Subject: Clear-walled chain conveyor for flow tests

Hello,

Our bulk solids laboratory compares calculated material flow with filmed tests. We need a small chain conveyor with flights and clear walls, for ourselves and partner laboratories: five rigs a year. Our technicians will assemble and maintain them.

In one pass we want to film material being carried, falling to a lower level and being dragged along a floor. We pour in batches of up to 10 kg from above, with grains up to 10 mm, and catch them below. Chain speed must be adjustable from 0.05 to 0.30 m/s, held anywhere in that range for two hours. We need at least 600 mm of trough length in clear side view, and a trough at least 90 mm wide. Later we may want the walls up to 170 mm apart on the same frame. Between tests we change the clearance below the flights by at least 30 mm.

We must record speed and the torque that the conveyor itself takes, without the motor's and gears' losses. Trained staff supervise every run, but students stand close by, so a jammed chain must not pull with more than 250 N. Each end should open for cleaning without disturbing the rest.

The rig has to fit in 1,700 x 850 mm of floor, stay under 850 mm high and weigh no more than 120 kg. It stands indoors at 10 to 35 °C, in dry dust.

Our control cabinet has a 0.37 kW inverter with 230 V three-phase output and a safe stop input, a fused 230 V mains circuit, a 24 V supply and a data logger with a relay output. Its leads end in an M23 power plug and an M12 signal plug. The rig may draw 400 W.

We are aiming at 9,000 euros a rig for parts and shop work, without the cabinet. Processes and suppliers are up to you.

Regards,
Jana Horak
Bulk Solids Laboratory

---

### What the sample asks of the chain

Ten kilograms sliding with an assumed friction of 0.7 needs 98 N x 0.7 = 69 N, say 70 N. I allow double, 140 N, to start a settled bed. The jam limit is 250 N, so the drive has to pass 140 N reliably and stop well short of 250 N.

### Two beds, one above the other

The upper run pushes the sample along a tray to its open end. It falls to the floor, and the lower run drags it back to an outlet at the tail. Material travels about 440 mm on the tray and 510 mm on the floor.

| Choice | Alternative | Why it loses |
|---|---|---|
| Beds stacked | Beds end to end | Adds about 440 mm to a 1,541 mm machine; the limit is 1,700 |
| 64-tooth sprockets | 32 teeth | Runs 97 mm apart; with the tray lowered 40 mm, grains would fall only 35 mm to the lower flights, against 133 mm |
| Drive in line behind the frame | Hollow-shaft gearbox on the head shaft | Shallower, but leaves no place for a torque sensor; 7 N m is only 9% of the motor's rating, too little to read from its current |
| Slip clutch | Inverter current limit | The rotor (½ x 1.9 kg x 0.032² m² = 0.001 kg m²) holds 12 J at top speed; stopped within 10 mm of chain, that is 1,200 N |
| 40 mm slotted profile | 30 mm profile | Lighter, but the bearing feet are 40 mm wide |

A welded frame would also need a fixture for five rigs a year, and would lose the slots that let walls and tray move.

### Chain, flights and clearances

The chain is 06B-1 with 300 links and a flight on every tenth, 95.25 mm apart. Flights span 100 mm in a 106 mm trough. Chain and flights weigh about 6.5 N/m, so at 400 N in each run the lower one sags 6.5 x 1.124² / (8 x 400) = 2.6 mm. I set 5 mm under the flights, which leaves about 2 mm at mid-span. A polyethylene strip supports the upper run when the tray is at its top.

Eye bolts pull the tail bearings. They have 20 mm for tightening, or 1.4% of the chain's length, before stop screws hold the flights 2.8 mm off the tail panel.

In a jam one blade may take the whole pull at its end. Its rib makes the root 20 x 10 mm: 185 N x 38 mm / 333 mm³ = 21 MPa in bending. Twist and the saddle's pockets add to this. I estimate up to 41 MPa against about 48 for the nylon, still to be tested.

### Torque from motor to chain

| Place | Torque |
|---|---|
| Full payload, 70 N x 0.097 m | 7 N m |
| Starting it | 14 N m |
| Slip clutch: 2 linings x 0.3 x 1,280 N x 0.0235 m | 18 N m, or 185 N at the chain |
| Torque sensor | 50 N m |
| Jaw couplings | 160 N m |
| Gearmotor: 1.73 N m x 50 x 0.95 | 82 N m, 123 peak |

The 0.25 kW motor is larger than the load needs, which costs mass. Top speed is 29.5 rpm at the head shaft and 1,476 rpm at the motor, about 50 Hz at this light load. The slowest is 246 rpm, where a fan on the rotor would hardly cool, so the fan has its own motor.

The clutch sits on the gearbox shaft and the sensor after it. The sensor therefore reads the conveyor alone, and its encoder stands still when the clutch slips; the logger then trips the inverter.

With 800 N of chain tension at mid-span, the head shaft sees about 12 MPa in bending. Its diameters follow the 30 mm bearings and their shoulders.

### Walls that move, covers that open

The middle bay has no outer wall, so the camera looks straight through the trough wall. Slotted wings tie each wall to the tall posts and let it move out 42 mm. Three upright slots a side let the tray drop 40 mm. With it down, up to 32 mm of each 7 mm slot stands open above it: grains leak out, and the flights pass nearer than the 20 mm that ISO 13857 asks. Sliding covers are still to be designed.

Through an open inlet, or windows at the bearings, a hand could reach the flights. So the inlet is four 20 mm slots in the middle lid, 176 mm above the flights, over a 60° chute. The side panels are closed: a pocket 2.5 mm deep inside clears the bearing rings, which stand out 1.4 mm, and only the head shaft passes through, with 3 mm of room round it.

The outlet is five 20 mm slots too. In the bottom guard they would lie about 20 mm under the lower flights; at the foot of a closed spout they lie 128 mm below, against the 120 mm that ISO 13857 sets for this width. That leaves 135 mm above the shelf: a catch bin of 300 x 200 x 130 mm holds 7.8 L, against 6.3 L for 10 kg at 1.6 kg/L. That is level: heaped at an assumed 35°, grains reach the slots at about 6.2 L, so the bin must be pushed along once in a full batch. Under 10 kg / 7.8 L = 1.3 kg/L, a second bin is needed.

Panels between the lid levels hang from the middle lid, and each end lid's tongue lies under one of them with 1 mm of play. Nuts at that edge could not be held behind closed side panels, so two screws at the frame's end hold the lid. Without them it slides outward and comes off alone.

### Materials and processes for five rigs

| Pieces | Material | Process and what it asks |
|---|---|---|
| Frame profiles | 6063-T6 | Sawn, drilled, ends tapped; screw heads hide in slots |
| Shelf, connector bracket | 5052-H32 | Laser-cut; bracket folded once |
| Packers, pads, sensor plate | 6061-T6 | Milled from plate |
| Floor, tray | Stainless 304, 1.5 mm | Laser-cut, two folds |
| Wear strip | HDPE | Routed |
| Clear panels | PC, 5 and 10 mm | Routed flat, side panels pocketed; inside corners rounded for the cutter; spout cemented |
| Coupling guard shells | PC, 2 mm | Cut flat, bent hot |
| Shafts, sprockets, hubs | C45, zinc plated | Turned; keyways and teeth cut after |
| Flights | PA12 | Powder printed |

A 6,000 euro mould, say, would add 40 euros to each of the year's 150 flights, so printing suits the cost aim.

Gearmotor, clutch, couplings, sensor, pillow blocks and chain are bought.

### Cables

The motor cable hangs behind the drive's outrigger and ends in the M23 connector. The sensor lead ends beside it in the M12. Earth leads bond bracket and frame. No cable crosses a moving joint.

### Assembly and service

1. Build the lower frame and shelf, then the top rails, posts and outrigger.
2. Set in both shafts, built on the bench; close the chain and screw on the flights.
3. Fit the floor from below, slide in the bottom guard with its spout from the tail, then fit rear wall, tray and front wall.
4. Add end lids and panels; tension both sides equally.
5. Shim sensor and gearbox until the shafts agree within 0.2 mm. The gearbox returns to fences on its packers.
6. Fit the middle lid with its chute.

### Check against the brief

The model that follows still lacks the shear pin described under the table, the covers for the tray's wall slots and play at the trough walls' ends; all three must be in it before a rig is released.

| Target | Verdict |
|---|---|
| Five a year | Met: no moulds or press tools |
| Carried, falling and dragged in one pass | Met |
| 10 kg batch | Met for pull: 140 N to start it, 185 N at the clutch. The beds hold about 3.7 L level with the flights, 6 kg at 1.6 kg/L, so a full batch is poured in as it runs |
| Grains to 10 mm | To be tested; 3 to 5 mm grains may wedge beside or under flights, and the largest may bridge the 20 mm slots of inlet and outlet. If so, the blades need flexible edges, and the middle lid and spout need vibrators to break the bridges |
| 0.05 to 0.30 m/s, two hours | Speed met; heating to be tested |
| 600 mm clear view | Met: 660 mm between wings, less the tray's 24 mm flange and the lowest 3 mm above the floor, which the rail hides |
| Trough 90 mm, later 170 mm | Met: 106 mm, walls to 190 mm. Wider flights, tray, chute and outlet guard are still to be designed, and longer blades need new strength work |
| Clearance change 30 mm | Met on the tray for travel, 40 mm, but usable only once its wall slots are covered. Missed on the floor, which is fixed. Dropped 30 mm, its lowest 33 mm would be hidden by the rail: is the tray's range enough for the laboratory? |
| Speed and conveyor torque | Met; 7 N m is low in a 50 N m range, so accuracy is to be tested |
| Jam pull 250 N | 185 N calculated; clutch setting to be tested. Missed if the clutch seizes: 123 N m / 0.097 m = 1,270 N, until the shear pin is worked out |
| Ends open separately | Met: two screws, both reached from above, free each end lid, and it slides out from under the middle lid's panel |
| 1,700 x 850 x 850 mm | Met: 1,541 x 777 x 762 with the take-up and the trough walls fully out |
| 120 kg | About 100 kg estimated (profiles 31, gearmotor 23, panels 16, rest 30); to be weighed |
| 10 to 35 °C, dry dust | Temperature met for the panels, which have oversize holes. The trough walls, held between the posts, could see 2,300 MPa x 0.000042/K x 25 K = 2.4 MPa and bow toward the flights, 3 mm away: play at their ends must be worked out. Dust to be tested: the bearings are sealed, but the panels have no gaskets, so fine dust escapes past their edges until sealing strips are added |
| M23, M12, cabinet supply | Met for size and voltage; pin layouts to be agreed |
| 400 W | 250 / 0.7 + 22 = 379 W estimated at full motor load; to be measured |
| 9,000 euros | Not costed, and to be priced before release; stock profile, flat panels and printed flights serve it |

One weak spot remains. If the clutch seized, 123 N m would overload the sensor and the flights, with only the encoder trip behind it. A shear pin between clutch and sensor must break above the clutch's 18 N m and below 250 N x 0.097 m = 24 N m; its size is to be worked out and tested. Near 24 N m one blade could see 41 MPa x 24 / 18 = 55 MPa, over the nylon's 48, so the pin must break below 18 N m x 48 / 41 = 21 N m, or the blades' roots must be thickened.

design.py (build123d, millimetres) builds the pieces and their assembly, and ends with product, the parts list, where each made piece names the folder of its shop programs. Its other words: bodies: what moves as one, the first standing still; joins: how the copies of a body hold; joints: a tree, each at 0 in the pose drawn; after: joints that move first; holds_by: the pair that keeps a setting, or hand, or load; stops: copies that meet at the end of a range; couples: gears, screws, belts and cables; cables: drawn only; order: each copy with the way it comes from, and how far; show: about six seconds of the product at work; in_place: wound, tied or threaded where it sits; carries: the load of its use; yearly: how many are made in a year; spec: the ratings, loads, sizes and flows of such a product; aside: pushed off its place meanwhile; drives: what moves each axis; tools: tool points with their payload; unit: two parts of one bought reducer or screw; tolerances: datums, sizes and fits that matter, by piece. Part 1 of 3:

FILE: design.py
"""Validation chain conveyor with flights: a clear-walled laboratory drag conveyor on a slotted aluminium frame."""

from collections import namedtuple
from functools import cache
from math import cos, radians, sin, sqrt, tan

from build123d import *


ON = (Align.CENTER, Align.CENTER, Align.MIN)
UNDER = (Align.CENTER, Align.CENTER, Align.MAX)
SIDES = (-1, 1)

# ---- Profile 40 x 40, slot 8
PROFILE, PROFILE_R, CORE_D = 40, 2, 6.8
HALF = PROFILE / 2
SLOT_W, SLOT_LIP, SLOT_INNER_W, SLOT_KNEE, SLOT_FLOOR_W, SLOT_DEPTH, SLOT_R = 8.2, 3, 20, 7.5, 9, 13, 0.5
CORE_TAP_DEPTH, ACCESS_D = 26, 7  # button screws lie in the slots and are tightened through access holes
M3, M6, M8 = 3, 6, 8
CLEAR = {M3: 3.4, M6: 6.6, M8: 9}
WASHER_T, BLOCK_WASHER_T = 1.6, 3

# ---- Frame
END_X, TALL_X, SIDE_Y = 690, 360, 125  # centre lines of the posts
BOTTOM_Z, TOP_Z, SHORT_TOP, TALL_TOP = 80, 310, 630, 750
FOOT_D, FOOT_T, FOOT_WEB, FOOT_RECESS_D = 30, 10, 3, 15
LEVEL_D, LEVEL_T, LEVEL_HEX_T, LEVEL_L, LEVEL_Z = 40, 12, 5, 50, 30  # the outrigger's levelling feet give 5 up or down
NUT_H, SHIM_D, SHIM_T = 6.8, 28, 1  # each shim pack is peeled from 2 in steps of 0.05, and drawn half peeled
FRAME_X, FRAME_Y, INNER_X, INNER_Y = END_X + HALF, SIDE_Y + HALF, END_X - HALF, SIDE_Y - HALF
DECK_Z = TOP_Z + HALF
BED_Z = DECK_Z + 2 * PROFILE
BAY_X, TROUGH_X = TALL_X + HALF, TALL_X - HALF
RAIL_BOLT_X = 610
ARM_X = (400, 650)  # each arm of the outrigger stands on a leg
SENSOR_Y, GEAR_Y = 270, 455

# ---- Chain ISO 606 06B-1, and its sprockets
PITCH, LINKS, TEETH = 9.525, 300, 64
ROLLER_D, PIN_D, PIN_L, PLATE_H, INNER_W, LINK_W, OUTER_W = 6.35, 3.28, 13.2, 8.2, 5.72, 8.53, 10.6
LUG_W, LUG_HOLE_Z, LUG_TOP = 8, 9.5, 13.5  # straight lugs M1
FLIGHT_EVERY, FIRST_FLIGHT = 10, 6
TOOTH_ANGLE = 360 / TEETH
PITCH_R = PITCH / 2 / sin(radians(TOOTH_ANGLE / 2))
RUN_R = PITCH / 2 / tan(radians(TOOTH_ANGLE / 2))
CENTRES = (LINKS - TEETH) / 2 * PITCH
TIP_D, TOOTH_W, SEAT_R, SEAT_ANGLE, RELIEF_W, RELIEF_H = 198, 5.3, 3.25, 130, 1, 5
SPROCKET_PCD, SPROCKET_BOLTS, SHAFT_POSE = 72, 4, -TOOTH_ANGLE

# ---- Flights
FLIGHT_SPAN, FLIGHT_IN, FLIGHT_OUT, FLIGHT_T, FLIGHT_X, FLIGHT_R = 100, 9, 24, 4, -8.5, 1.5
SADDLE_X, SADDLE_W, SADDLE_IN, SADDLE_TOP, PRINT_PLAY = (-14.5, 7), 20, 3, 17, 0.3
FLIGHT_RIB_END, FLIGHT_ROOT_R = 1, 3  # a rib on each blade's back tapers from the saddle to the blade's end
FLIGHT_NUT_AF, FLIGHT_NUT_T, FLIGHT_NUT_H, FLIGHT_HEAD_D = 5.5, 2.4, 4, 6.2
STRIP_ROOM = 22  # a relief, so that a flight clears the wear strip however the chain drifts
TOOTH_ROOM = 1.5  # a groove under the saddle, for grains on the tooth tips

# ---- Pillow blocks SY 30 TF, short series to ISO 3228; their inner rings stand out into the panels' pockets
BLOCK_H, BLOCK_L, BLOCK_W, BLOCK_FOOT_T, BLOCK_RING_D, BLOCK_RING_W = 42.9, 152, 40, 16.5, 79, 25
BLOCK_SLOTS, BLOCK_SLOT, BLOCK_BOLTS, BLOCK_INSET = 117.5, (23.5, 14), 116, 0.8  # the inset keeps the feet off the side panels
BLOCK_Y = SIDE_Y - BLOCK_INSET
SLEEVE_BORE, SLEEVE_D, SLEEVE_L = 8.4, 12, 15  # a sleeve brings each screw up to the M12 that the slots are made for
INSERT_D, INSERT_W, INNER_RING_D, INNER_RING_IN, INNER_RING_OUT, INSERT_SCREW_Y = 62, 18, 39.7, 15.9, 22.2, 17.2
INSERT_SCREW_ANGLES, NIPPLE_ANGLE, NIPPLE_R, NIPPLE_THREAD = (-60, 60), -40, 41, 5

# ---- Shafts and hubs; keyways to DIN 6885
AXIS_Z = BED_Z + BLOCK_H
HEAD_X = 558
TAIL_X = HEAD_X - CENTRES
SHAFT_D, JOURNAL_D, STUB_D, SHAFT_FIT, SHAFT_CHAMFER, SHOULDER_R = 40, 30, 25, 0.02, 1, 0.8
FITS = {SHAFT_D: 0.06, JOURNAL_D: SHAFT_FIT, STUB_D: SHAFT_FIT}  # hub and sprocket slide along the body, to be set in line
SHOULDER_Y, SHAFT_END_Y, STUB_Y = BLOCK_Y - INNER_RING_IN, 146, 155
CENTRE_DEPTH, CENTRE_ANGLE = 4, 60
Key = namedtuple("Key", "w h length shaft_depth hub_depth")
HUB_KEY, STUB_KEY = Key(12, 8, 32, 5, 3.3), Key(8, 7, 28, 4, 3.3)
HUB_FLANGE_D, HUB_FLANGE_T, HUB_D, HUB_L, HUB_SCREW_Z, HUB_CHAMFER = 92, 14, 60, 36, 26, 1
HUB_KEY_Y = TOOTH_W / 2 + HUB_L / 2

# ---- Jaw couplings size 28 and the torque sensor
COUPLING_D, COUPLING_L, COUPLING_GAP, JAW_L, JAW_ANGLE, JAW_ROOT_D, JAWS, SPIDER_T = 65, 35, 20, 17.5, 25, 32, 4, 15
COUPLING_Y = STUB_Y + COUPLING_L + COUPLING_GAP / 2
COUPLINGS_Y = (COUPLING_Y, 2 * SENSOR_Y - COUPLING_Y)
SENSOR_SIZE, SENSOR_L, SENSOR_HOLES, SENSOR_TAP_DEPTH, SENSOR_PLUG_Z, SENSOR_PLUG_L = 66, 38, 48, 17, 18, 14
SENSOR_SHAFT_L = 2 * (SENSOR_Y - COUPLING_Y) - COUPLING_GAP
SENSOR_PLATE, SENSOR_PLATE_HOLES, SENSOR_COUNTERBORE = (150, 36, BLOCK_H - SENSOR_SIZE / 2 - SHIM_T), 122, (11, 4)

# ---- Slip clutch on the gearbox's shaft, along z from its back; it is the rear half of the rear coupling
CLUTCH_HUB_D, CLUTCH_D, CLUTCH_PLAY, CLUTCH_GAP = 40, 54, 0.1, 1
CLUTCH_NUT_H, CLUTCH_SPRING_H, CLUTCH_SPRING_T, CLUTCH_LINING_T, CLUTCH_WEB_Z, CLUTCH_FLANGE_Z = 6, 2.5, 1.5, 2, (13, 18), (20, 30)
CLUTCH_LININGS_Z, CLUTCH_THRUST_Z = (CLUTCH_WEB_Z[0] - CLUTCH_LINING_T, CLUTCH_WEB_Z[1]), CLUTCH_NUT_H + CLUTCH_SPRING_H

# ---- Clear split guards round both couplings
GUARD_R, GUARD_T, GUARD_L, CEMENT_GAP = 36, 2, 98, 0.03
CHEEK_W, CHEEK_Z, CHEEK_HOLES = 56, (372, 503), (15, 41)

# ---- Helical-bevel gearbox, about its output axis
GEAR_H, GEAR_FOOT_T, GEAR_FOOT_X, GEAR_W, GEAR_BODY_W, GEAR_WALL, GEAR_BELLY = 100, 16, -85, 130, 92, 6, -92
GEAR_HOLES_X, GEAR_HOLES_Y = (-65, 45), 55
GEAR_END_X, GEAR_END_T, GEAR_FLANGE_X, GEAR_FLANGE_D, GEAR_FLANGE_T, GEAR_FLANGE_PCD = 55, 13, -146, 132, 11, 108
GEAR_ROWS = [(GEAR_FLANGE_X, 38, 36), (-120, 16, 14), (-90, 16, 14), (-53, 52, 28), (-45, 57, 30), (-35, 58, 30), (GEAR_END_X, 58, 30)]  # x, top, shoulder radius
GEAR_RIB, GEAR_RIB_T, GEAR_EYE, GEAR_EYE_D = [(GEAR_FLANGE_X, 48), (-114, 46), (-104, 54), (-45, 56), (-45, 12), (GEAR_FLANGE_X, 12)], 10, (-100, 35), 15
GEAR_BOSS_D, GEAR_BOSS_W, GEAR_LUG_R, GEAR_LUG = 68, 124, 46, 16
GEAR_PLUG_X, GEAR_PLUG_ANGLES, GEAR_PLUG_R = -39, (62, 40), 32
GEAR_PAD_W, GEAR_PAD_T, GEAR_PLATE_X, GEAR_PLATE_Y, RATING_PLATE_T = 28, 4, (-13, 38), (-30, -8), 0.5
MOTOR_DROP, PINION_AT = 8, (-36, -48)
STAGE_1, STAGE_2, STAGE_3, MESH_PLAY = (8, 32), (12, 37.5), (12, 48), 0.2  # pitch radii of pinion and wheel
STAGE_1_X, STAGE_3_Y = (-138, -124), (2, 22)
Bearing = namedtuple("Bearing", "bore ring outside width")
B6002, B6005, B6202 = Bearing(15, 20.4, 32, 9), Bearing(25, 32, 47, 12), Bearing(15, 21.4, 35, 11)
BEVEL_BEARINGS_X, PINION_BEARING_Y, OUTPUT_BEARING_Y, SEAL_T, SEAL_GRIP = (-118, -92), 33, 41, 7, 0.4
INPUT_BEARINGS_X = (-186, -168)
ADAPTER_W, ADAPTER_R, MOTOR_FACE_X, MOTOR_FLANGE_D, MOTOR_FLANGE_T, MOTOR_PCD = 56, 8, -228, 105, 10, 85  # IEC 71 B14

# ---- Motor IEC 71, along z from its flange
MOTOR_D, MOTOR_BORE, FIN_D, FIN_T, FINS, FRAME_Z = 118, 106, 136, 2.5, 28, (28, 168)
STATOR_Z, STATOR_BORE, AIR_GAP, WINDING_L, MOTOR_BEARINGS_Z, MOTOR_SHAFT = (60, 135), 64, 0.3, 22, (6, 169), (14, 30)
COWL_Z, COWL_T, FAN_Z, FAN_MOTOR_D = (160, 308), 1.5, 240, 56
BOX_Z, BOX_SIZE, BOX_FLOOR, BOX_RIM, BOX_LID_H, BOX_WALL, FAN_BOX_Z = 82, 72, 62, 94, 16, 3, 246
GLAND_Y, GLAND_L, GLAND_PITCH, FAN_CABLE_R = 82, 20, 28, 30
COWL_SCREWS, COWL_SCREW_HEAD = {174: (-15, 195), 277: (45, 135, 225, 315)}, (7, 2)  # z: angles
FAN_PLATE_Z, FAN_PLATE_ANGLE, FAN_BOX_GROOVES_Y, FAN_BOX_GROOVE = (218, 250), 48, (72, 77, 82), 1
EYE_BOSS_Z, EYE_BOSS_ANGLE, EYE_BOSS_D, EYE_BOSS_DEPTH = 135, 45, 18, 11
LEAD_HOLE_D, WINDING_LEAD_Z, FAN_LEAD_Z, FAN_TERMINAL, PROTECTOR = 9, 54, 273, (30, 16, 16), (9, 4, 46)

# ---- Trough, tray and shelf
SHEET_T, SHEET_R, PLATE_T, PLATE_R = 1.52, 1.6, 3.04, 4
TROUGH_W, FLIGHT_GAP = 106, 5  # the gap under the sprockets; at 400 N in each run, the lower one sags 2.6
FLOOR_X, FLOOR_FLANGE, FLOOR_SCREWS_X = (-305, INNER_X - 1), 32, (-258, 182, 622)
FLOOR_Z = round(AXIS_Z - RUN_R - FLIGHT_OUT - FLIGHT_GAP, 1)
TRAY_X, TRAY_FLANGE, TRAY_SCREWS_X, TRAY_SCREW_DROP, TRAY_TRAVEL = (-330, 205), 24, (-176, 0, 176), 11, 40
REAR_TRAY_SCREWS_X = (TRAY_SCREWS_X[0], -40, TRAY_SCREWS_X[2])  # the middle one is offset, so that the tray fits one way round only
STRIP_W, STRIP_T, STRIP_SCREWS_X, STRIP_SINK_D = 14, 8, (-310, -62.5, 185), 8
STRIP_SLOT = 8  # the first screw fixes the strip; the others, just snug, slide in the tray as it grows
TRAY_Z = round(AXIS_Z + RUN_R - PLATE_H / 2 - STRIP_T - 0.1, 1)
TRAY_SCREW_Z = TRAY_Z - TRAY_SCREW_DROP
CLINCH_HOLE = 8.7  # for M6 clinch nuts of the hardened kind that stainless sheet takes
SHELF_Z, SHELF_SCREWS_X, SHELF_PLAY = BOTTOM_Z - HALF - PLATE_T, (-630, -210, 210, 630), 1
PAD_X, PAD_HOLES = 534, (72, 46)
PAD = (96, 70, 12)  # the tapped plate under each four screws in the shelf
BLOCK_CORNER_R, EDGE_BREAK = 4, 0.3

# ---- Clear panels
PANEL_T, WALL_T, PANEL_R, PANEL_PLAY = 5, 10, 2, 0.5
PANEL_HOLE = {M8: 10}  # oversize: polycarbonate grows more than the frame
PANEL_SCREWS_Z = (365, 610)
BEARING_POCKET, POCKET_DEPTH, SHAFT_HOLE_D = (180, 48), 2.5, 36  # the pocket clears the inner rings over the whole take-up, and keeps the panel closed
INLET_X, INLET_L, INLET_SLOTS, INLET_SLOT_W, INLET_BAR = -282, 100, 4, 20, 5  # slots that keep a hand from the flights
WING_SCREWS_Z, WING_SLOT_Y, WALL_SLOT_W = (415, 690), (80, 130), 7
WALL_Y, WALL_TOP = TROUGH_W / 2 + WALL_T, TALL_TOP - PANEL_PLAY
TONGUE_X, TONGUE_W, INSIDE_R, SLOT_ENTRY = 352, 200, 4, SLOT_DEPTH - 2
RISER_W = 2 * (INNER_Y + SLOT_ENTRY)
BRACKET, BRACKET_W, BRACKET_T, BRACKET_RIB, BRACKET_LID_HOLE, BRACKET_POST_HOLE = 30, 28, 4, 3, 16, 21

# ---- Clear chute under the inlet: it lands the sample one flight's pitch past the tray's open end, 5 above the flights
CHUTE_X, CHUTE_ANGLE, CHUTE_L, CHUTE_W, CHUTE_EAR_L, CHUTE_RIB_H = INLET_X - INLET_L / 2 - 1, 60, 195, TROUGH_W - 2, 12, 110
WALL_NOTCH, WALL_TOE = (18, 18), (30, 14)  # the chute's ears lie in the notches, the toes pass the floor's end: lid and walls fit one way only

# ---- Clear guard under the tail bay. Its spout holds the outlet slots over 120 below the flights, as ISO 13857 asks for their width
BOTTOM_GUARD_X, BOTTOM_GUARD_Z = (1 - INNER_X - SLOT_ENTRY, FLOOR_X[0] - PANEL_PLAY), TOP_Z - SLOT_W / 2
OUTLET_X, OUTLET_SLOTS, OUTLET_SLOT_W, OUTLET_BAR, OUTLET_RIM = (-370, -295), 5, 20, 5, 20
OUTLET_W = OUTLET_SLOTS * (OUTLET_SLOT_W + OUTLET_BAR) - OUTLET_BAR
SPOUT_X, SPOUT_Z = (OUTLET_X[0] - PANEL_T, OUTLET_X[1] + PANEL_T), (BOTTOM_GUARD_Z - 105, BOTTOM_GUARD_Z)

# ---- Take-up: eye bolts DIN 444 pull each tail block by a screw whose sleeve bears on the end of its slot
EYE_D, EYE_T, EYE_L, CAP_D, CAP_L, CAP_THREAD = 18, 9, 160, 14, 20, 11
STOP_HEAD_H, STOP_Z = 8, BED_Z + 8  # a screw's head on each tail post stops the block before the flights reach the tail panel
EYE_REACH = (BLOCK_SLOTS + BLOCK_SLOT[0] - BLOCK_SLOT[1]) / 2 + sqrt(((BLOCK_SLOT[1] - SLEEVE_D) / 2) ** 2 - BLOCK_INSET ** 2)
EYE_X, EYE_Z = TAIL_X - EYE_REACH, BED_Z + BLOCK_FOOT_T + BLOCK_WASHER_T + EYE_T / 2
LOCK_NUT_H, M8_PITCH = 9.2, 1.25
TAKE_UP_NUT_X = -(FRAME_X + PANEL_T + WASHER_T)
TAKE_UP = (STOP_HEAD_H - INNER_X - (TAIL_X - BLOCK_L / 2), TAKE_UP_NUT_X - LOCK_NUT_H - (EYE_X - EYE_L + CAP_THREAD))

# ---- Connector bracket behind the outrigger
REAR_Y = GEAR_Y + GEAR_HOLES_Y + HALF
INLET_BRACKET_X, INLET_BRACKET, INLET_BRACKET_DROP, INLET_BRACKET_HOLES = sum(ARM_X) / 2, (130, 60, 44), 28, 100
SOCKET_Y, POWER_X, SIGNAL_X, EARTH_X = 37, -22, 22, -50
RING_TERMINALS, RING_T, RING_BARREL = {M6: (6.5, 11, 16), M8: (8.4, 14, 17)}, 0.8, (3.9, 5)  # DIN 46234: hole, ring, length
Socket = namedtuple("Socket", "thread flange nose tail")
POWER_SOCKET, SIGNAL_SOCKET, SOCKET_PLAY, SOCKET_NUT_T = Socket(25, 32, 24, 30), Socket(16, 20, 14, 22), 0.4, 4

# ---- Profile cuts: length, tapped ends, and holes (place, diameter) along the section's x and y
Cut = namedtuple("Cut", "length tapped along_x along_y cells", defaults=((), (), (), 1))
START, END = 0, 1


def access(*places):
    return tuple((place, ACCESS_D) for place in places)


RAIL_ENDS = access(HALF, 2 * FRAME_X - HALF)
RAIL_UPRIGHTS = RAIL_ENDS + access(FRAME_X - TALL_X, FRAME_X + TALL_X) + tuple((FRAME_X + s * RAIL_BOLT_X, CLEAR[M8]) for s in SIDES)
POST_HOLES = access(HALF, PROFILE + HALF)
GEAR_RAILS_Y = [GEAR_Y + s * GEAR_HOLES_Y for s in SIDES]
FRONT_TOP_RAIL = Cut(2 * FRAME_X, (), RAIL_ENDS, RAIL_UPRIGHTS)
REAR_TOP_RAIL = Cut(2 * FRAME_X, (), RAIL_ENDS + access(*(FRAME_X + x for x in ARM_X)), RAIL_UPRIGHTS)
BOTTOM_RAIL = Cut(2 * INNER_X, (START, END))
CROSS_RAIL = Cut(2 * INNER_Y, (START, END))
LEG = Cut(TOP_Z - HALF - FOOT_T, (START, END), access(BOTTOM_Z - FOOT_T), access(BOTTOM_Z - FOOT_T))
TALL_POST = Cut(TALL_TOP - DECK_Z, (START, END), POST_HOLES)
HEAD_POST = Cut(SHORT_TOP - DECK_Z, (END,), POST_HOLES)
TAIL_POST = Cut(SHORT_TOP - DECK_Z, (END,), POST_HOLES + ((EYE_Z - DECK_Z, CLEAR[M8]),))
BEARING_RAIL = Cut(INNER_X - BAY_X, (START, END), cells=2)
LONG_ARM = Cut(REAR_Y - FRAME_Y, (START, END), access(*(y - FRAME_Y for y in GEAR_RAILS_Y)), access(SENSOR_Y - FRAME_Y, GEAR_RAILS_Y[1] - FRAME_Y))
SHORT_ARM = Cut(REAR_Y - PROFILE - FRAME_Y, (START, END), access(GEAR_RAILS_Y[0] - FRAME_Y), access(SENSOR_Y - FRAME_Y))
ARM_LEG = Cut(TOP_Z - HALF - LEVEL_Z, (START, END))
DRIVE_LEG = Cut(BED_Z - LEVEL_Z, (START,), access(TOP_Z - LEVEL_Z), access(TOP_Z - LEVEL_Z))
SENSOR_STUB = Cut(PROFILE, (START, END))
SENSOR_RAIL = Cut(ARM_X[1] - ARM_X[0] + PROFILE, (), (), access(HALF, ARM_X[1] - ARM_X[0] + HALF))


# ======== Shared features


def outline(*points, mode=Mode.ADD):
    """A polygon in place, counter-clockwise whichever way its points run."""
    turn = sum(a[0] * b[1] - b[0] * a[1] for a, b in zip(points, points[1:] + points[:1]))
    with BuildSketch() as sketch:
        Polygon(*(points if turn > 0 else points[::-1]), align=None)
    return sketch.sketch


def mirrored(*points):
    """A polygon that is symmetric about the y axis, from its right half."""
    return outline(*points, *((-x, y) for x, y in points[::-1]))


def turned(*points):
    """A body of revolution about z, from (radius, z)."""
    with BuildPart() as body:
        with BuildSketch(Plane.XZ):
            add(outline(*points))
        revolve(axis=Axis.Z)
    return body.part


def hexagon(across_flats, z0, z1):
    with BuildPart() as prism:
        with BuildSketch(Plane.XY.offset(z0)):
            RegularPolygon(across_flats / 2, 6, major_radius=False)
        extrude(amount=z1 - z0)
    return prism.part


def span(x, y, radius=0):
    """A rectangle between two x and two y."""
    with BuildSketch() as sketch:
        with Locations((sum(x) / 2, sum(y) / 2)):
            Rectangle(x[1] - x[0], y[1] - y[0])
        if radius:
            fillet(sketch.vertices(), radius)
    return sketch.sketch


def about(size):
    return (-size / 2, size / 2)


# ======== Frame


def cores(cells):
    return [(0, (k - (cells - 1) / 2) * PROFILE) for k in range(cells)]


@cache
def profile_section(cells):
    with BuildSketch() as slot:
        add(mirrored((SLOT_FLOOR_W / 2, HALF - SLOT_DEPTH), (SLOT_INNER_W / 2, HALF - SLOT_KNEE), (SLOT_INNER_W / 2, HALF - SLOT_LIP),
                     (SLOT_W / 2, HALF - SLOT_LIP), (SLOT_W / 2, HALF + 1)))
        fillet(slot.vertices().filter_by_position(Axis.Y, 0, HALF), SLOT_R)
    with BuildSketch() as section:
        RectangleRounded(PROFILE, cells * PROFILE, PROFILE_R)
        with Locations(*cores(cells)):
            Circle(CORE_D / 2, mode=Mode.SUBTRACT)
            with PolarLocations(0, 2, 90):
                add(slot.sketch, mode=Mode.SUBTRACT)
        with Locations(Pos(*cores(cells)[-1]), Pos(*cores(cells)[0]) * Rot(0, 0, 180)):
            add(slot.sketch, mode=Mode.SUBTRACT)
        if cells == 2:
            add(mirrored((SLOT_FLOOR_W / 2, -SLOT_DEPTH), (16, -1.5), (16, 1.5), (SLOT_FLOOR_W / 2, SLOT_DEPTH)), mode=Mode.SUBTRACT)
    return section.sketch


def profile(cut):
    with BuildPart() as bar:
        extrude(profile_section(cut.cells), cut.length, dir=(0, 0, 1))
        for end in cut.tapped:
            with Locations(*((x, y, end * cut.length) for x, y in cores(cut.cells))):
                Cylinder(M8 / 2, 2 * CORE_TAP_DEPTH, mode=Mode.SUBTRACT)
        for holes, turn in ((cut.along_x, (0, 90, 0)), (cut.along_y, (90, 0, 0))):
            for z, d in holes:
                with Locations((0, 0, z)):
                    Cylinder(d / 2, 2 * PROFILE, rotation=turn, mode=Mode.SUBTRACT)
    return bar.part


def make_front_top_rail():
    return profile(FRONT_TOP_RAIL)


def make_rear_top_rail():
    return profile(REAR_TOP_RAIL)


def make_bottom_rail():
    return profile(BOTTOM_RAIL)


def make_cross_rail():
    return profile(CROSS_RAIL)


def make_leg():
    return profile(LEG)


def make_tall_post():
    return profile(TALL_POST)


def make_head_post():
    return profile(HEAD_POST)


def make_tail_post():
    return profile(TAIL_POST)


def make_bearing_rail():
    return profile(BEARING_RAIL)


def make_long_arm():
    return profile(LONG_ARM)


def make_short_arm():
    return profile(SHORT_ARM)


def make_arm_leg():
    return profile(ARM_LEG)


def make_drive_leg():
    return profile(DRIVE_LEG)


def make_sensor_stub():
    return profile(SENSOR_STUB)


def make_sensor_rail():
    return profile(SENSOR_RAIL)


def make_shelf():
    with BuildPart() as shelf:
        with BuildSketch() as plan:
            Rectangle(2 * (INNER_X - SHELF_PLAY), 2 * FRAME_Y)
            Rectangle(2 * FRAME_X, 2 * (INNER_Y - SHELF_PLAY))
            fillet(plan.vertices(), PROFILE_R)
            with Locations(*((x, s * SIDE_Y) for x in SHELF_SCREWS_X for s in SIDES)):
                Circle(CLEAR[M8] / 2, mode=Mode.SUBTRACT)
            with GridLocations(2 * PAD_X, 0, 2, 1), GridLocations(*PAD_HOLES, 2, 2):
                Circle(CLEAR[M6] / 2, mode=Mode.SUBTRACT)
        extrude(amount=PLATE_T)
    return shelf.part


def milled_block(length, width, height):
    with BuildPart() as block:
        with BuildSketch():
            RectangleRounded(length, width, BLOCK_CORNER_R)
        extrude(amount=height)
    return block.part


def make_mounting_pad():
    with BuildPart() as pad:
        add(milled_block(*PAD))
        with GridLocations(*PAD_HOLES, 2, 2):
            Hole(M6 / 2)
    return pad.part


PACKER, PACKER_X, PACKER_SEAT_Z = (182, 34, 28), -27, AXIS_Z - GEAR_H - SHIM_T - DECK_Z
PACKER_FENCE_X, PACKER_SCREW_X, PACKER_SCREW_HOLE, PACKER_COUNTERBORE = GEAR_FOOT_X - PACKER_X, -75, 8.4, (15, 9)


def make_gearbox_packer():
    """Its own screw keeps it on the rail, so that the gearbox comes back in line along its fence."""
    with BuildPart() as packer:
        add(milled_block(*PACKER))
        with Locations((PACKER_FENCE_X, 0, PACKER_SEAT_Z)):
            Box(*PACKER, align=(Align.MIN, Align.CENTER, Align.MIN), mode=Mode.SUBTRACT)
        with Locations(*((x - PACKER_X, 0) for x in GEAR_HOLES_X)):
            Hole(CLEAR[M8] / 2)
        with Locations((PACKER_SCREW_X, 0, PACKER[2])):
            CounterBoreHole(PACKER_SCREW_HOLE / 2, PACKER_COUNTERBORE[0] / 2, PACKER_COUNTERBORE[1])
    return packer.part


def make_sensor_plate():
    """Its counterbores look up here, and down in the machine."""
    with BuildPart() as plate:
        add(milled_block(*SENSOR_PLATE))
        with GridLocations(SENSOR_PLATE_HOLES, 0, 2, 1):
            Hole(CLEAR[M8] / 2)
        with Locations((0, 0, SENSOR_PLATE[2])), GridLocations(SENSOR_HOLES, 0, 2, 1):
            CounterBoreHole(CLEAR[M6] / 2, SENSOR_COUNTERBORE[0] / 2, SENSOR_COUNTERBORE[1])
    return plate.part


def make_connector_bracket():
    """The upright leg's back lies at y = 0, the level leg's underside at z = 0."""
    length, reach, height = INLET_BRACKET
    with BuildPart() as bracket:
        with BuildSketch(Plane.YZ) as section:
            add(outline((0, 0), (reach, 0), (reach, PLATE_T), (PLATE_T, PLATE_T), (PLATE_T, height), (0, height)))
            fillet(section.vertices().sort_by_distance((PLATE_T, PLATE_T))[0], PLATE_R)
            fillet(section.vertices().sort_by_distance((0, 0))[0], PLATE_R + PLATE_T)
        extrude(amount=length / 2, both=True)
        for x, d in SOCKET_HOLES:
            with Locations((x, SOCKET_Y)):
                Hole(d / 2)
        with Locations(Plane.XZ), Locations((0, INLET_BRACKET_DROP)), GridLocations(INLET_BRACKET_HOLES, 0, 2, 1):
            Hole(CLEAR[M8] / 2)
    return bracket.part


SOCKET_HOLES = [(POWER_X, POWER_SOCKET.thread + SOCKET_PLAY), (SIGNAL_X, SIGNAL_SOCKET.thread + SOCKET_PLAY), (EARTH_X, CLEAR[M6])]


# ======== Trough


def channel(x, width, flange, holes_x, hole_drop, hole_d):
    """Sheet with both long edges folded down; its top face lies at z = 0. holes_x: those of the front flange, and of the rear one."""
    with BuildPart() as sheet:
        with BuildSketch(Plane.YZ.offset(x[0])) as section:
            add(span(about(width), (-flange, 0)))
            add(span(about(width - 2 * SHEET_T), (-flange, -SHEET_T)), mode=Mode.SUBTRACT)
            fillet(section.vertices().group_by(Axis.Y)[1], SHEET_R)
            fillet(section.vertices().group_by(Axis.Y)[-1], SHEET_R + SHEET_T)
        extrude(amount=x[1] - x[0])
        with Locations(*((at, y, -hole_drop) for y, row in zip(about(width), holes_x) for at in row)):
            Cylinder(hole_d / 2, 4 * SHEET_T, rotation=(90, 0, 0), mode=Mode.SUBTRACT)
    return sheet.part


FLOOR = (FLOOR_X, 2 * INNER_Y, FLOOR_FLANGE, (FLOOR_SCREWS_X, FLOOR_SCREWS_X), FLOOR_Z - TOP_Z, CLEAR[M8])
TRAY_ROWS = (TRAY_SCREWS_X, REAR_TRAY_SCREWS_X)
TRAY = (TRAY_X, TROUGH_W, TRAY_FLANGE, TRAY_ROWS, TRAY_SCREW_DROP, CLINCH_HOLE)


def make_trough_floor():
    return channel(*FLOOR)


def strip_holes():
    with BuildSketch() as holes:
        with Locations((STRIP_SCREWS_X[0], 0)):
            Circle(CLEAR[M3] / 2)
        with Locations(*((x, 0) for x in STRIP_SCREWS_X[1:])):
            SlotOverall(STRIP_SLOT, CLEAR[M3])
    return holes.sketch


def make_tray():
    with BuildPart() as tray:
        add(channel(*TRAY))
        extrude(strip_holes(), SHEET_T, both=True, mode=Mode.SUBTRACT)
    return tray.part


def make_wear_strip():
    with BuildPart() as strip:
        extrude(span(TRAY_X, about(STRIP_W), BLOCK_CORNER_R), STRIP_T)
        with Locations(*((x, 0, STRIP_T) for x in STRIP_SCREWS_X)):
            CounterSinkHole(CLEAR[M3] / 2, STRIP_SINK_D / 2, counter_sink_angle=90)
    return strip.part


# ======== Clear panels: each lies flat, its x and y being its two sizes in the machine


def slotted_wall(slots_x):
    notch, toe = (WALL_NOTCH[0] - TROUGH_X, WALL_TOP - WALL_NOTCH[1]), (WALL_TOE[0] - TROUGH_X, FLOOR_Z)
    with BuildPart() as wall:
        with BuildSketch() as plan:
            add(span(about(2 * TROUGH_X), (FLOOR_Z, WALL_TOP)))
            add(span((-TROUGH_X, toe[0]), (FLOOR_Z - WALL_TOE[1], FLOOR_Z)))
            add(span((-TROUGH_X, notch[0]), (notch[1], WALL_TOP)), mode=Mode.SUBTRACT)
            fillet([plan.vertices().sort_by_distance(corner)[0] for corner in (notch, toe)], INSIDE_R)
            with Locations(*((x, TRAY_SCREW_Z - TRAY_TRAVEL / 2) for x in slots_x)):
                SlotOverall(TRAY_TRAVEL + M6, WALL_SLOT_W, rotation=90, mode=Mode.SUBTRACT)
        extrude(amount=WALL_T)
    return wall.part


def make_trough_wall():
    return slotted_wall(TRAY_SCREWS_X)


def make_rear_trough_wall():
    return slotted_wall(REAR_TRAY_SCREWS_X)


def make_wall_wing():
    """Its slots let the wall move out by 42, to the top rail. Flights, tray and chute are changed with the trough's width; the narrowest set is fitted."""
    with BuildPart() as wing:
        with BuildSketch():
            add(span((WALL_Y, FRAME_Y), (DECK_Z, WALL_TOP)))
            with Locations(*((sum(WING_SLOT_Y) / 2, z) for z in WING_SCREWS_Z)):
                SlotCenterToCenter(WING_SLOT_Y[1] - WING_SLOT_Y[0], CLEAR[M8], mode=Mode.SUBTRACT)
        extrude(amount=WALL_T)
    return wing.part


def make_side_panel():
    """Its inner face, with the pocket for the bearing's inner ring, lies at z = 0."""
    with BuildPart() as panel:
        with BuildSketch():
            add(span(about(FRAME_X - TROUGH_X), (DECK_Z, SHORT_TOP - PANEL_PLAY), PANEL_R))
            with Locations(*((x, z) for x in about(END_X - TALL_X) for z in PANEL_SCREWS_Z)):
                Circle(PANEL_HOLE[M8] / 2, mode=Mode.SUBTRACT)
        extrude(amount=PANEL_T)
        with BuildSketch(), Locations((0, AXIS_Z)):
            SlotOverall(*BEARING_POCKET)
        extrude(amount=POCKET_DEPTH, mode=Mode.SUBTRACT)
    return panel.part


def make_drive_panel():
    """The side panel that the head shaft passes through."""
    with BuildPart() as panel:
        add(make_side_panel())
        with Locations(((TALL_X + END_X) / 2 - HEAD_X, AXIS_Z)):
            Hole(SHAFT_HOLE_D / 2)
    return panel.part


def end_panel(holes_z):
    with BuildPart() as panel:
        with BuildSketch():
            add(span(about(2 * (FRAME_Y + PANEL_T)), (DECK_Z, SHORT_TOP - PANEL_PLAY), PANEL_R))
            with Locations(*((s * SIDE_Y, z) for s in SIDES for z in holes_z)):
                Circle(PANEL_HOLE[M8] / 2, mode=Mode.SUBTRACT)
        extrude(amount=PANEL_T)
    return panel.part


def make_head_panel():
    return end_panel(PANEL_SCREWS_Z)


def make_tail_panel():
    return end_panel((*PANEL_SCREWS_Z, EYE_Z))


def make_end_lid():
    """Its tongue lies under the riser, which holds its inner edge down; two screws hold the other end."""
    with BuildPart() as lid:
        with BuildSketch() as plan:
            add(span((BAY_X + PANEL_PLAY, FRAME_X + PANEL_T), about(2 * (FRAME_Y + PANEL_T)), PANEL_R))
            add(span((TONGUE_X, END_X), about(TONGUE_W), PANEL_R))
            fillet([plan.vertices().sort_by_distance((BAY_X, y))[0] for y in about(TONGUE_W)], INSIDE_R)
            with Locations(*((END_X, s * SIDE_Y) for s in SIDES)):
                Circle(PANEL_HOLE[M8] / 2, mode=Mode.SUBTRACT)
        extrude(amount=PANEL_T)
    return lid.part


def make_middle_lid():
    with BuildPart() as lid:
        with BuildSketch():
            RectangleRounded(2 * BAY_X, 2 * (FRAME_Y + PANEL_T), PANEL_R)
            with GridLocations(2 * TALL_X, 2 * SIDE_Y, 2, 2):
                Circle(PANEL_HOLE[M8] / 2, mode=Mode.SUBTRACT)
            with GridLocations(0, INLET_SLOT_W + INLET_BAR, 1, INLET_SLOTS):
                add(span((INLET_X - INLET_L / 2, INLET_X + INLET_L / 2), about(INLET_SLOT_W), INSIDE_R), mode=Mode.SUBTRACT)
        extrude(amount=PANEL_T)
    return lid.part


def make_riser():
    """It hangs from the middle lid in the tall posts' slots, so that each lid comes off alone."""
    with BuildPart() as riser:
        extrude(span(about(RISER_W), (SHORT_TOP + PANEL_T + 2 * PANEL_PLAY, TALL_TOP), PANEL_R), PANEL_T)
    return riser.part


def make_inlet_chute():
    """Its x runs down the slope from its top edge."""
    with BuildPart() as chute:
        with BuildSketch() as plan:
            add(span((0, CHUTE_L), about(CHUTE_W), PANEL_R))
            add(span((0, CHUTE_EAR_L), about(2 * WALL_Y), PANEL_R))
            fillet([plan.vertices().sort_by_distance((CHUTE_EAR_L, y))[0] for y in about(CHUTE_W)], INSIDE_R)
        extrude(amount=PANEL_T)
    return chute.part


def make_chute_rib():
    """It carries the chute, in the corner between the middle lid and its riser."""
    back, front, bottom = PANEL_T / 2 - TALL_X, CHUTE_X - PANEL_T / sin(radians(CHUTE_ANGLE)), TALL_TOP - CHUTE_RIB_H
    with BuildPart() as rib:
        extrude(outline((back, TALL_TOP), (back, bottom), (front + CHUTE_RIB_H / tan(radians(CHUTE_ANGLE)), bottom), (front, TALL_TOP)), WALL_T)
    return rib.part


def make_bottom_guard():
    """It lies in the slots of the top rails, shut in between the floor's flanges and the cross rail."""
    with BuildPart() as guard:
        with BuildSketch() as plan:
            add(span(BOTTOM_GUARD_X, about(RISER_W), PANEL_R))
            add(span((OUTLET_X[0], OUTLET_X[1] + OUTLET_RIM), about(2 * (INNER_Y - 2 * INSIDE_R)), PANEL_R))
            fillet([plan.vertices().sort_by_distance((BOTTOM_GUARD_X[1], y))[0] for y in about(2 * (INNER_Y - 2 * INSIDE_R))], INSIDE_R)
            add(span(OUTLET_X, about(OUTLET_W), INSIDE_R), mode=Mode.SUBTRACT)
        extrude(amount=PANEL_T)
    return guard.part


def make_spout_side():
    with BuildPart() as side:
        extrude(span(SPOUT_X, SPOUT_Z), PANEL_T)
    return side.part


def make_spout_end():
    with BuildPart() as wall:
        extrude(span(about(OUTLET_W), SPOUT_Z), PANEL_T)
    return wall.part


def make_outlet_grid():
    """It closes the spout's foot."""
    with BuildPart() as grid:
        with BuildSketch():
            add(span(SPOUT_X, about(OUTLET_W + 2 * PANEL_T), PANEL_R))
            with GridLocations(0, OUTLET_SLOT_W + OUTLET_BAR, 1, OUTLET_SLOTS):
                add(span(OUTLET_X, about(OUTLET_SLOT_W), INSIDE_R), mode=Mode.SUBTRACT)
        extrude(amount=PANEL_T)
    return grid.part


def make_guard_shell():
    """Half a tube along x."""
    with BuildPart() as shell:
        with BuildSketch(Plane.YZ):
            Circle(GUARD_R + GUARD_T)
            Circle(GUARD_R, mode=Mode.SUBTRACT)
            add(span((0, 2 * GUARD_R), about(4 * GUARD_R)), mode=Mode.INTERSECT)
        extrude(amount=GUARD_L)
    return shell.part


def make_guard_cheek():
    with BuildPart() as cheek:
        with BuildSketch():
            add(span((0, CHEEK_W), CHEEK_Z, PANEL_R))
            with Locations((0, AXIS_Z)):
                Circle(GUARD_R + GUARD_T + CEMENT_GAP, mode=Mode.SUBTRACT)
            with Locations(*((x, BED_Z - HALF) for x in CHEEK_HOLES)):
                Circle(PANEL_HOLE[M8] / 2, mode=Mode.SUBTRACT)
        extrude(amount=WALL_T)
    return cheek.part


# ======== Shafts, sprockets, chain and flights


def keyseat(key, shaft_d, z):
    """The room of a key on the +x side of a shaft along z."""
    with BuildPart() as seat:
        with BuildSketch(Plane.YZ.offset(shaft_d / 2 - key.shaft_depth)):
            with Locations((0, z)):
                SlotOverall(key.length, key.w, rotation=90)
        extrude(amount=key.h)
    return seat.part


def keyway(key, bore, length):
    with BuildPart() as way:
        extrude(span((0, bore / 2 + key.hub_depth), about(key.w)), length)
    return way.part


# Steps of a shaft: nominal diameter, from, to
TAIL_STEPS = [(JOURNAL_D, -SHAFT_END_Y, -SHOULDER_Y), (SHAFT_D, -SHOULDER_Y, SHOULDER_Y), (JOURNAL_D, SHOULDER_Y, SHAFT_END_Y)]
HEAD_STEPS = [*TAIL_STEPS[:2], (JOURNAL_D, SHOULDER_Y, STUB_Y), (STUB_D, STUB_Y, STUB_Y + COUPLING_L)]
TAIL_KEYS = [(HUB_KEY, SHAFT_D, HUB_KEY_Y)]
HEAD_KEYS = [*TAIL_KEYS, (STUB_KEY, STUB_D, STUB_Y + COUPLING_L / 2)]


def shaft_section(steps):
    corners = [((d - FITS[d]) / 2, z) for d, *ends in steps for z in ends]
    roots = [min(a, b) for a, b in zip(corners[1::2], corners[2::2])]
    with BuildSketch() as section:
        add(outline((0, corners[0][1]), *corners, (0, corners[-1][1])))
        chamfer([section.vertices().sort_by_distance(c)[0] for c in corners if c not in roots], SHAFT_CHAMFER)
        fillet([section.vertices().sort_by_distance(c)[0] for c in roots], SHOULDER_R)
    return section.sketch


def shaft(steps, keys):
    with BuildPart() as bar:
        revolve(Plane.XZ * shaft_section(steps), Axis.Z)
        for key in keys:
            add(keyseat(*key), mode=Mode.SUBTRACT)
        with Locations(Pos(0, 0, steps[0][1]), Pos(0, 0, steps[-1][2]) * Rot(180, 0, 0)):
            Cone(CENTRE_DEPTH * tan(radians(CENTRE_ANGLE / 2)), 0, CENTRE_DEPTH, align=ON, mode=Mode.SUBTRACT)
    return bar.part


def make_head_shaft():
    return shaft(HEAD_STEPS, HEAD_KEYS)


def make_tail_shaft():
    return shaft(TAIL_STEPS, TAIL_KEYS)


def tooth_flank(length):
    """Both ends of a flank, from the centre of the roller seat that it leaves."""
    half = radians(SEAT_ANGLE / 2)
    knee = (-SEAT_R * cos(half), SEAT_R * sin(half))
    return knee, (knee[0] + length * sin(half), knee[1] + length * cos(half))


def sprocket_outline():
    """Tooth gaps to ISO 606: a roller seat and two flanks. A tooth stands on the x axis."""
    knee, tip = tooth_flank(1.25 * SEAT_R)
    with BuildSketch() as gap:
        with BuildLine():
            ThreePointArc(knee, (-SEAT_R, 0), (knee[0], -knee[1]))
            Polyline((knee[0], -knee[1]), (tip[0], -tip[1]), tip, knee)
        make_face()
    with BuildSketch() as wheel:
        Circle(TIP_D / 2)
        with PolarLocations(PITCH_R, TEETH, TOOTH_ANGLE / 2):
            add(gap.sketch, mode=Mode.SUBTRACT)
    return wheel.sketch


def make_sprocket():
    rim, bore, lead = TIP_D / 2 + RELIEF_H, SHAFT_D / 2, HUB_CHAMFER / 2
    with BuildPart() as sprocket:
        extrude(sprocket_outline(), TOOTH_W, dir=(0, 0, 1))
        add(turned((bore, lead), (bore + lead, 0), (rim - 2 * RELIEF_H, 0), (rim, 2 * RELIEF_W), (rim, TOOTH_W - 2 * RELIEF_W),
                   (rim - 2 * RELIEF_H, TOOTH_W), (bore + lead, TOOTH_W), (bore, TOOTH_W - lead)), mode=Mode.INTERSECT)
        with PolarLocations(SPROCKET_PCD / 2, SPROCKET_BOLTS):
            Hole(CLEAR[M8] / 2)
    return sprocket.part


def make_sprocket_hub():
    bore, boss, flange, c = SHAFT_D / 2, HUB_D / 2, HUB_FLANGE_D / 2, HUB_CHAMFER
    with BuildPart() as hub:
        add(turned((bore, c), (bore + c, 0), (flange - c, 0), (flange, c), (flange, HUB_FLANGE_T - c), (flange - c, HUB_FLANGE_T),
                   (boss, HUB_FLANGE_T), (boss, HUB_L - c), (boss - c, HUB_L), (bore + c, HUB_L), (bore, HUB_L - c)))
        fillet(hub.edges().filter_by(GeomType.CIRCLE).sort_by_distance((0, boss, HUB_FLANGE_T))[0], SHOULDER_R)
        add(keyway(HUB_KEY, SHAFT_D, HUB_L), mode=Mode.SUBTRACT)
        with PolarLocations(SPROCKET_PCD / 2, SPROCKET_BOLTS):
            Hole(M8 / 2)
        with Locations(*(Pos(0, 0, HUB_SCREW_Z) * Rot(0, 0, angle) * Rot(0, 90, 0) for angle in HUB_SCREW_ANGLES)):
            Cylinder(M6 / 2, boss + c, align=ON, mode=Mode.SUBTRACT)
    return hub.part


HUB_SCREW_ANGLES = (0, 90)  # one on the key, one on the shaft


def link_place(index):
    """The middle of a link, from the head axis: x along its travel, z outward. Link 0 lies on top of the head sprocket."""
    half, k = divmod(index, LINKS // 2)
    wrapped = min(k, TEETH // 2)
    return Pos(-half * CENTRES, 0, 0) * Rot(0, 180 * half + wrapped * TOOTH_ANGLE, 0) * Pos((k - wrapped) * PITCH, 0, RUN_R)


FLIGHT_LINKS = range(FIRST_FLIGHT, LINKS, FLIGHT_EVERY)


def chain_link(inside, outside, round_d, round_l, lug=False):
    with BuildPart() as link:
        with BuildSketch(Plane.XZ.offset(inside / 2), Plane.XZ.offset(-outside / 2)):
            SlotCenterToCenter(PITCH, PLATE_H)
            if lug:
                add(span(about(LUG_W), (0, LUG_TOP)))
                with Locations((0, LUG_HOLE_Z)):
                    Circle(CLEAR[M3] / 2, mode=Mode.SUBTRACT)
        extrude(amount=(outside - inside) / 2)
        with GridLocations(PITCH, 0, 2, 1):
            Cylinder(round_d / 2, round_l, rotation=(90, 0, 0))
    return link.part


def make_chain():
    inner = chain_link(INNER_W, LINK_W, ROLLER_D, INNER_W)
    outer = chain_link(LINK_W, OUTER_W, PIN_D, PIN_L)
    lugged = chain_link(LINK_W, OUTER_W, PIN_D, PIN_L, lug=True)
    with BuildPart() as chain:
        add([link_place(i) * (inner if i % 2 else lugged if i in FLIGHT_LINKS else outer) for i in range(LINKS)])
    return chain.part


def make_flight():
    """Two ribbed blades on a saddle, which sits over the lugs of an outer link."""
    face = FLIGHT_X + FLIGHT_T
    with BuildPart() as flight:
        with BuildSketch(Plane.YZ.offset(FLIGHT_X)) as blades:
            add(mirrored((FLIGHT_SPAN / 2, -FLIGHT_IN), (FLIGHT_SPAN / 2, FLIGHT_OUT), (SADDLE_W / 2, FLIGHT_OUT), (PIN_L / 2, SADDLE_TOP)))
            fillet(blades.vertices().filter_by(lambda v: abs(v.X) > PIN_L / 2 + 1), FLIGHT_R)
        extrude(amount=FLIGHT_T)
        with BuildSketch(Plane.XY.offset(-SADDLE_IN)) as saddle:
            half = [(SADDLE_X[0], SADDLE_W / 2), (FLIGHT_X - FLIGHT_RIB_END, FLIGHT_SPAN / 2), (face, FLIGHT_SPAN / 2), (face, SADDLE_W / 2), (SADDLE_X[1], SADDLE_W / 2)]
            add(outline(*half, *((x, -y) for x, y in half[::-1])))
            fillet(saddle.vertices().group_by(Axis.X)[-1], FLIGHT_R)
            fillet([saddle.vertices().sort_by_distance((face, y))[0] for y in about(SADDLE_W)], FLIGHT_ROOT_R)
        extrude(amount=SADDLE_IN + SADDLE_TOP)
        with Locations((0, 0, PLATE_H / 2)):
            Box(FLIGHT_SPAN, PIN_L + 2 * PRINT_PLAY, 2 * PLATE_H, align=UNDER, mode=Mode.SUBTRACT)
            Box(FLIGHT_SPAN, TOOTH_W, TOOTH_ROOM, align=ON, mode=Mode.SUBTRACT)
        with GridLocations(0, (LINK_W + OUTER_W) / 2, 1, 2):
            Box(LUG_W + 2 * PRINT_PLAY, (OUTER_W - LINK_W) / 2 + 2 * PRINT_PLAY, LUG_TOP + PRINT_PLAY, align=ON, mode=Mode.SUBTRACT)
        with Locations((0, 0, -FLIGHT_IN)):
            Box(FLIGHT_SPAN, STRIP_ROOM, FLIGHT_IN - SADDLE_IN, align=ON, mode=Mode.SUBTRACT)
        with Locations(FLIGHT_SCREW_AT):
            Hole(CLEAR[M3] / 2)
            Cylinder(FLIGHT_HEAD_D / 2, FLIGHT_NUT_T + FLIGHT_ROOT_R, align=ON, mode=Mode.SUBTRACT)
        with Locations(FLIGHT_NUT_AT):
            add(hexagon(FLIGHT_NUT_AF + PRINT_PLAY, 0, FLIGHT_NUT_T + FLIGHT_ROOT_R), mode=Mode.SUBTRACT)
    return flight.part


FLIGHT_SCREW_AT = Pos(0, FLIGHT_NUT_T - SADDLE_W / 2, LUG_HOLE_Z) * Rot(90, 0, 0)
FLIGHT_NUT_AT = Pos(0, SADDLE_W / 2 - FLIGHT_NUT_T, LUG_HOLE_Z) * Rot(-90, 0, 0)


# ======== Bought: pillow block SY 30 TF, its axis along y, its set screws toward -y


def make_pillow_block():
    foot_top, ring = BLOCK_FOOT_T - BLOCK_H, BLOCK_RING_D / 2
    with BuildPart() as block:
        with BuildSketch(Plane.XZ):
            Circle(ring)
            add(span(about(BLOCK_RING_D), (-BLOCK_H, 0)))
        extrude(amount=BLOCK_RING_W / 2, both=True)
        fillet(block.edges().filter_by(Axis.Y, reverse=True).filter_by_position(Axis.Z, foot_top, ring), 4)
        with BuildSketch(Plane.XY.offset(-BLOCK_H)):
            RectangleRounded(BLOCK_L, BLOCK_W, 6)
            with GridLocations(BLOCK_SLOTS, 0, 2, 1):
                SlotOverall(*BLOCK_SLOT, mode=Mode.SUBTRACT)
        extrude(amount=BLOCK_FOOT_T)
        fillet(block.faces().filter_by(Axis.Z).sort_by(Axis.Z)[-1].outer_wire().edges(), 2)
        with BuildSketch(Plane.XZ):
            add(mirrored((ring + 2.5, foot_top), (ring - 0.5, 0)))
        extrude(amount=BLOCK_RING_W / 2 - 5, both=True)
        with Locations(Rot(0, NIPPLE_ANGLE, 0)):
            Cylinder(6, NIPPLE_R, align=ON)
            with Locations((0, 0, NIPPLE_R)):
                Cylinder(M6 / 2, NIPPLE_THREAD + 2, align=UNDER, mode=Mode.SUBTRACT)
            Cylinder(1.5, NIPPLE_R, align=ON, mode=Mode.SUBTRACT)
        Cylinder(INSERT_D / 2 - 1.3, BLOCK_L, rotation=(90, 0, 0), mode=Mode.SUBTRACT)
        Sphere(INSERT_D / 2, rotation=(90, 0, 0), mode=Mode.SUBTRACT)
    return block.part


def make_grease_nipple():
    with BuildPart() as nipple:
        add(hexagon(7, 0, 3))
        add(shank(M6, NIPPLE_THREAD))
        add(turned((0, 3), (2.2, 3), (2.2, 6), (3.2, 7.5), (3.2, 8.5), (1.5, 10.5), (0, 10.5)))
    return nipple.part


def make_insert_outer_ring():
    # Its back is spherical, so that it aligns itself. Balls, cage and seals are drawn as part of it
    seal, land, outside, w = INNER_RING_D / 2 + 0.05, INSERT_D / 2 - 4, INSERT_D / 2, INSERT_W / 2
    with BuildPart() as race:
        add(turned((seal, 1 - w), (land, 1 - w), (land, -w), (outside + 1, -w), (outside + 1, w), (land, w), (land, w - 1), (seal, w - 1)))
        Sphere(outside - SHAFT_FIT, mode=Mode.INTERSECT)
    return race.part


INSERT_SCREWS = [Pos(0, 0, INSERT_SCREW_Y) * Rot(0, 0, 90 + angle) * Rot(0, 90, 0) for angle in INSERT_SCREW_ANGLES]


def make_insert_inner_ring():
    # Its two set screws come with it, though they are listed as standard parts
    bore, outside, c = JOURNAL_D / 2, INNER_RING_D / 2, SHAFT_CHAMFER
    with BuildPart() as ring:
        add(turned((bore, c - INNER_RING_IN), (bore + c, -INNER_RING_IN), (outside, -INNER_RING_IN), (outside, INNER_RING_OUT - c),
                   (outside - c, INNER_RING_OUT), (bore, INNER_RING_OUT)))
        with Locations(*INSERT_SCREWS):
            Cylinder(M6 / 2, outside + c, align=ON, mode=Mode.SUBTRACT)
    return ring.part


# ======== Bought: jaw coupling, slip clutch and torque sensor


def jaw_sectors(count, start):
    reach = COUPLING_D * tan(radians(JAW_ANGLE / 2))
    with BuildSketch() as sectors:
        with PolarLocations(0, count, start):
            add(outline((1, 0), (COUPLING_D, -reach), (COUPLING_D, reach)))
        Circle(COUPLING_D / 2, mode=Mode.INTERSECT)
        Circle(JAW_ROOT_D / 2 + 2, mode=Mode.SUBTRACT)
    return sectors.sketch


def make_coupling_hub():
    """Its back lies at z = 0, its jaws look up."""
    with BuildPart() as hub:
        add(turned((STUB_D / 2, SHAFT_CHAMFER), (STUB_D / 2 + SHAFT_CHAMFER, 0), (COUPLING_D / 2 - 1, 0), (COUPLING_D / 2, 1),
                   (COUPLING_D / 2, COUPLING_L), (STUB_D / 2, COUPLING_L)))
        extrude(Plane.XY.offset(COUPLING_L) * jaw_sectors(JAWS, 90 / JAWS), JAW_L, dir=(0, 0, 1))
        add(keyway(STUB_KEY, STUB_D, COUPLING_L), mode=Mode.SUBTRACT)
        with Locations(COUPLING_SCREW):
            Cylinder(M8 / 2, COUPLING_D, align=ON, mode=Mode.SUBTRACT)
    return hub.part


COUPLING_SCREW = Pos(0, 0, COUPLING_L / 2) * Rot(0, 90, 0)


def make_coupling_spider():
    with BuildPart() as spider:
        with BuildSketch():
            Circle(COUPLING_D / 2 - 0.5)
            Circle(STUB_D / 2, mode=Mode.SUBTRACT)
            add(jaw_sectors(2 * JAWS, 90 / JAWS), mode=Mode.SUBTRACT)
        extrude(amount=SPIDER_T / 2, both=True)
        with PolarLocations(COUPLING_D / 2 - 7, 2 * JAWS):
            Cylinder(2, COUPLING_GAP)
    return spider.part

CLUTCH_SCREW = Pos(0, 0, sum(CLUTCH_FLANGE_Z) / 2) * Rot(0, 90, 0)


def make_clutch_hub():
    bore, barrel, (z0, z1) = STUB_D / 2, CLUTCH_HUB_D / 2, CLUTCH_FLANGE_Z
    with BuildPart() as hub:
        add(turned((bore, SHAFT_CHAMFER), (bore + SHAFT_CHAMFER, 0), (barrel, 0), (barrel, z0), (CLUTCH_D / 2, z0), (CLUTCH_D / 2, z1), (bore, z1)))
        add(keyway(STUB_KEY, STUB_D, z1), mode=Mode.SUBTRACT)
        with Locations(CLUTCH_SCREW):
            Cylinder(M6 / 2, CLUTCH_D, align=ON, mode=Mode.SUBTRACT)
    return hub.part


def make_clutch_jaw_ring():
    # Its web lies between the two linings. Web and jaw flange come bolted together, and are drawn as one
    bore, room, rim, roof = (CLUTCH_HUB_D + CLUTCH_PLAY) / 2, CLUTCH_D / 2 + CLUTCH_GAP, COUPLING_D / 2, CLUTCH_FLANGE_Z[1] + CLUTCH_GAP
    mouth, (z0, z1) = JAW_ROOT_D / 2 + CLUTCH_GAP, CLUTCH_WEB_Z
    with BuildPart() as jaws:
        add(turned((bore, z0), (rim, z0), (rim, COUPLING_L), (mouth, COUPLING_L), (mouth, roof), (room, roof), (room, z1), (bore, z1)))
        extrude(Plane.XY.offset(COUPLING_L) * jaw_sectors(JAWS, 90 / JAWS), JAW_L, dir=(0, 0, 1))
        with Locations(CLUTCH_SCREW):
            Cylinder(ACCESS_D / 2, COUPLING_D, align=ON, mode=Mode.SUBTRACT)
    return jaws.part


def make_clutch_spring():
    bore, rim, rise = (CLUTCH_HUB_D + CLUTCH_PLAY) / 2, CLUTCH_D / 2, CLUTCH_SPRING_H - CLUTCH_SPRING_T
    return turned((bore, 0), (bore + 1, 0), (rim, rise), (rim, CLUTCH_SPRING_H), (rim - 1, CLUTCH_SPRING_H), (bore, CLUTCH_SPRING_T))


def make_clutch_nut():
    """It sets the disc spring's force, and is locked by the clutch's maker."""
    with BuildPart() as nut:
        add(ring(CLUTCH_HUB_D, CLUTCH_D, CLUTCH_NUT_H))
        with PolarLocations(CLUTCH_D / 2, 4):
            Box(5, 6, CLUTCH_NUT_H, align=ON, mode=Mode.SUBTRACT)
    return nut.part


def make_torque_sensor():
    with BuildPart() as case:
        with BuildSketch(Plane.XZ):
            RectangleRounded(SENSOR_SIZE, SENSOR_SIZE, 4)
            Circle(JOURNAL_D / 2 + 0.05, mode=Mode.SUBTRACT)
        extrude(amount=SENSOR_L / 2, both=True)
        with Locations(Pos(SENSOR_SIZE / 2, 0, SENSOR_PLUG_Z) * Rot(0, 90, 0)):
            Cylinder(7, SENSOR_PLUG_L, align=ON)
        with Locations((0, 0, -SENSOR_SIZE / 2)), GridLocations(SENSOR_HOLES, 0, 2, 1):
            Cylinder(M6 / 2, SENSOR_TAP_DEPTH, align=ON, mode=Mode.SUBTRACT)
    return case.part


def make_sensor_shaft():
    with BuildPart() as bar:
        Cylinder((STUB_D - SHAFT_FIT) / 2, SENSOR_SHAFT_L)
        chamfer(bar.edges().filter_by(GeomType.CIRCLE), SHAFT_CHAMFER)
        Cylinder(JOURNAL_D / 2, SENSOR_SHAFT_L - 2 * COUPLING_L)
        for z in about(SENSOR_SHAFT_L - COUPLING_L):
            add(keyseat(STUB_KEY, STUB_D, z), mode=Mode.SUBTRACT)
    return bar.part



ALONG_X, ALONG_Y = Rot(0, 90, 0), Rot(-90, 0, 0)
INPUT_AXIS = Pos(0, 0, -MOTOR_DROP) * ALONG_X
BEVEL_AXIS = Pos(0, 0, PINION_AT[1]) * ALONG_X
PINION_AXIS = Pos(PINION_AT[0], 0, PINION_AT[1]) * ALONG_Y
GEAR_PLUGS = [Pos(GEAR_PLUG_X, s * (GEAR_BODY_W / 2 - GEAR_ROWS[-1][2]), GEAR_ROWS[-1][1] - GEAR_ROWS[-1][2]) * Rot(-s * angle, 0, 0)
              * Pos(0, 0, GEAR_PLUG_R) for s, angle in zip(SIDES, GEAR_PLUG_ANGLES)]


def gear_body(wall):
    with BuildPart() as body:
        for x, top, shoulder in GEAR_ROWS:
            with BuildSketch(Plane.YZ.offset(max(x, GEAR_FLANGE_X + wall))) as section:
                add(span(about(GEAR_BODY_W - 2 * wall), (GEAR_BELLY + wall, top - wall)))
                fillet(section.vertices().group_by(Axis.Y)[-1], shoulder - wall)
        loft(ruled=True)
    return body.part
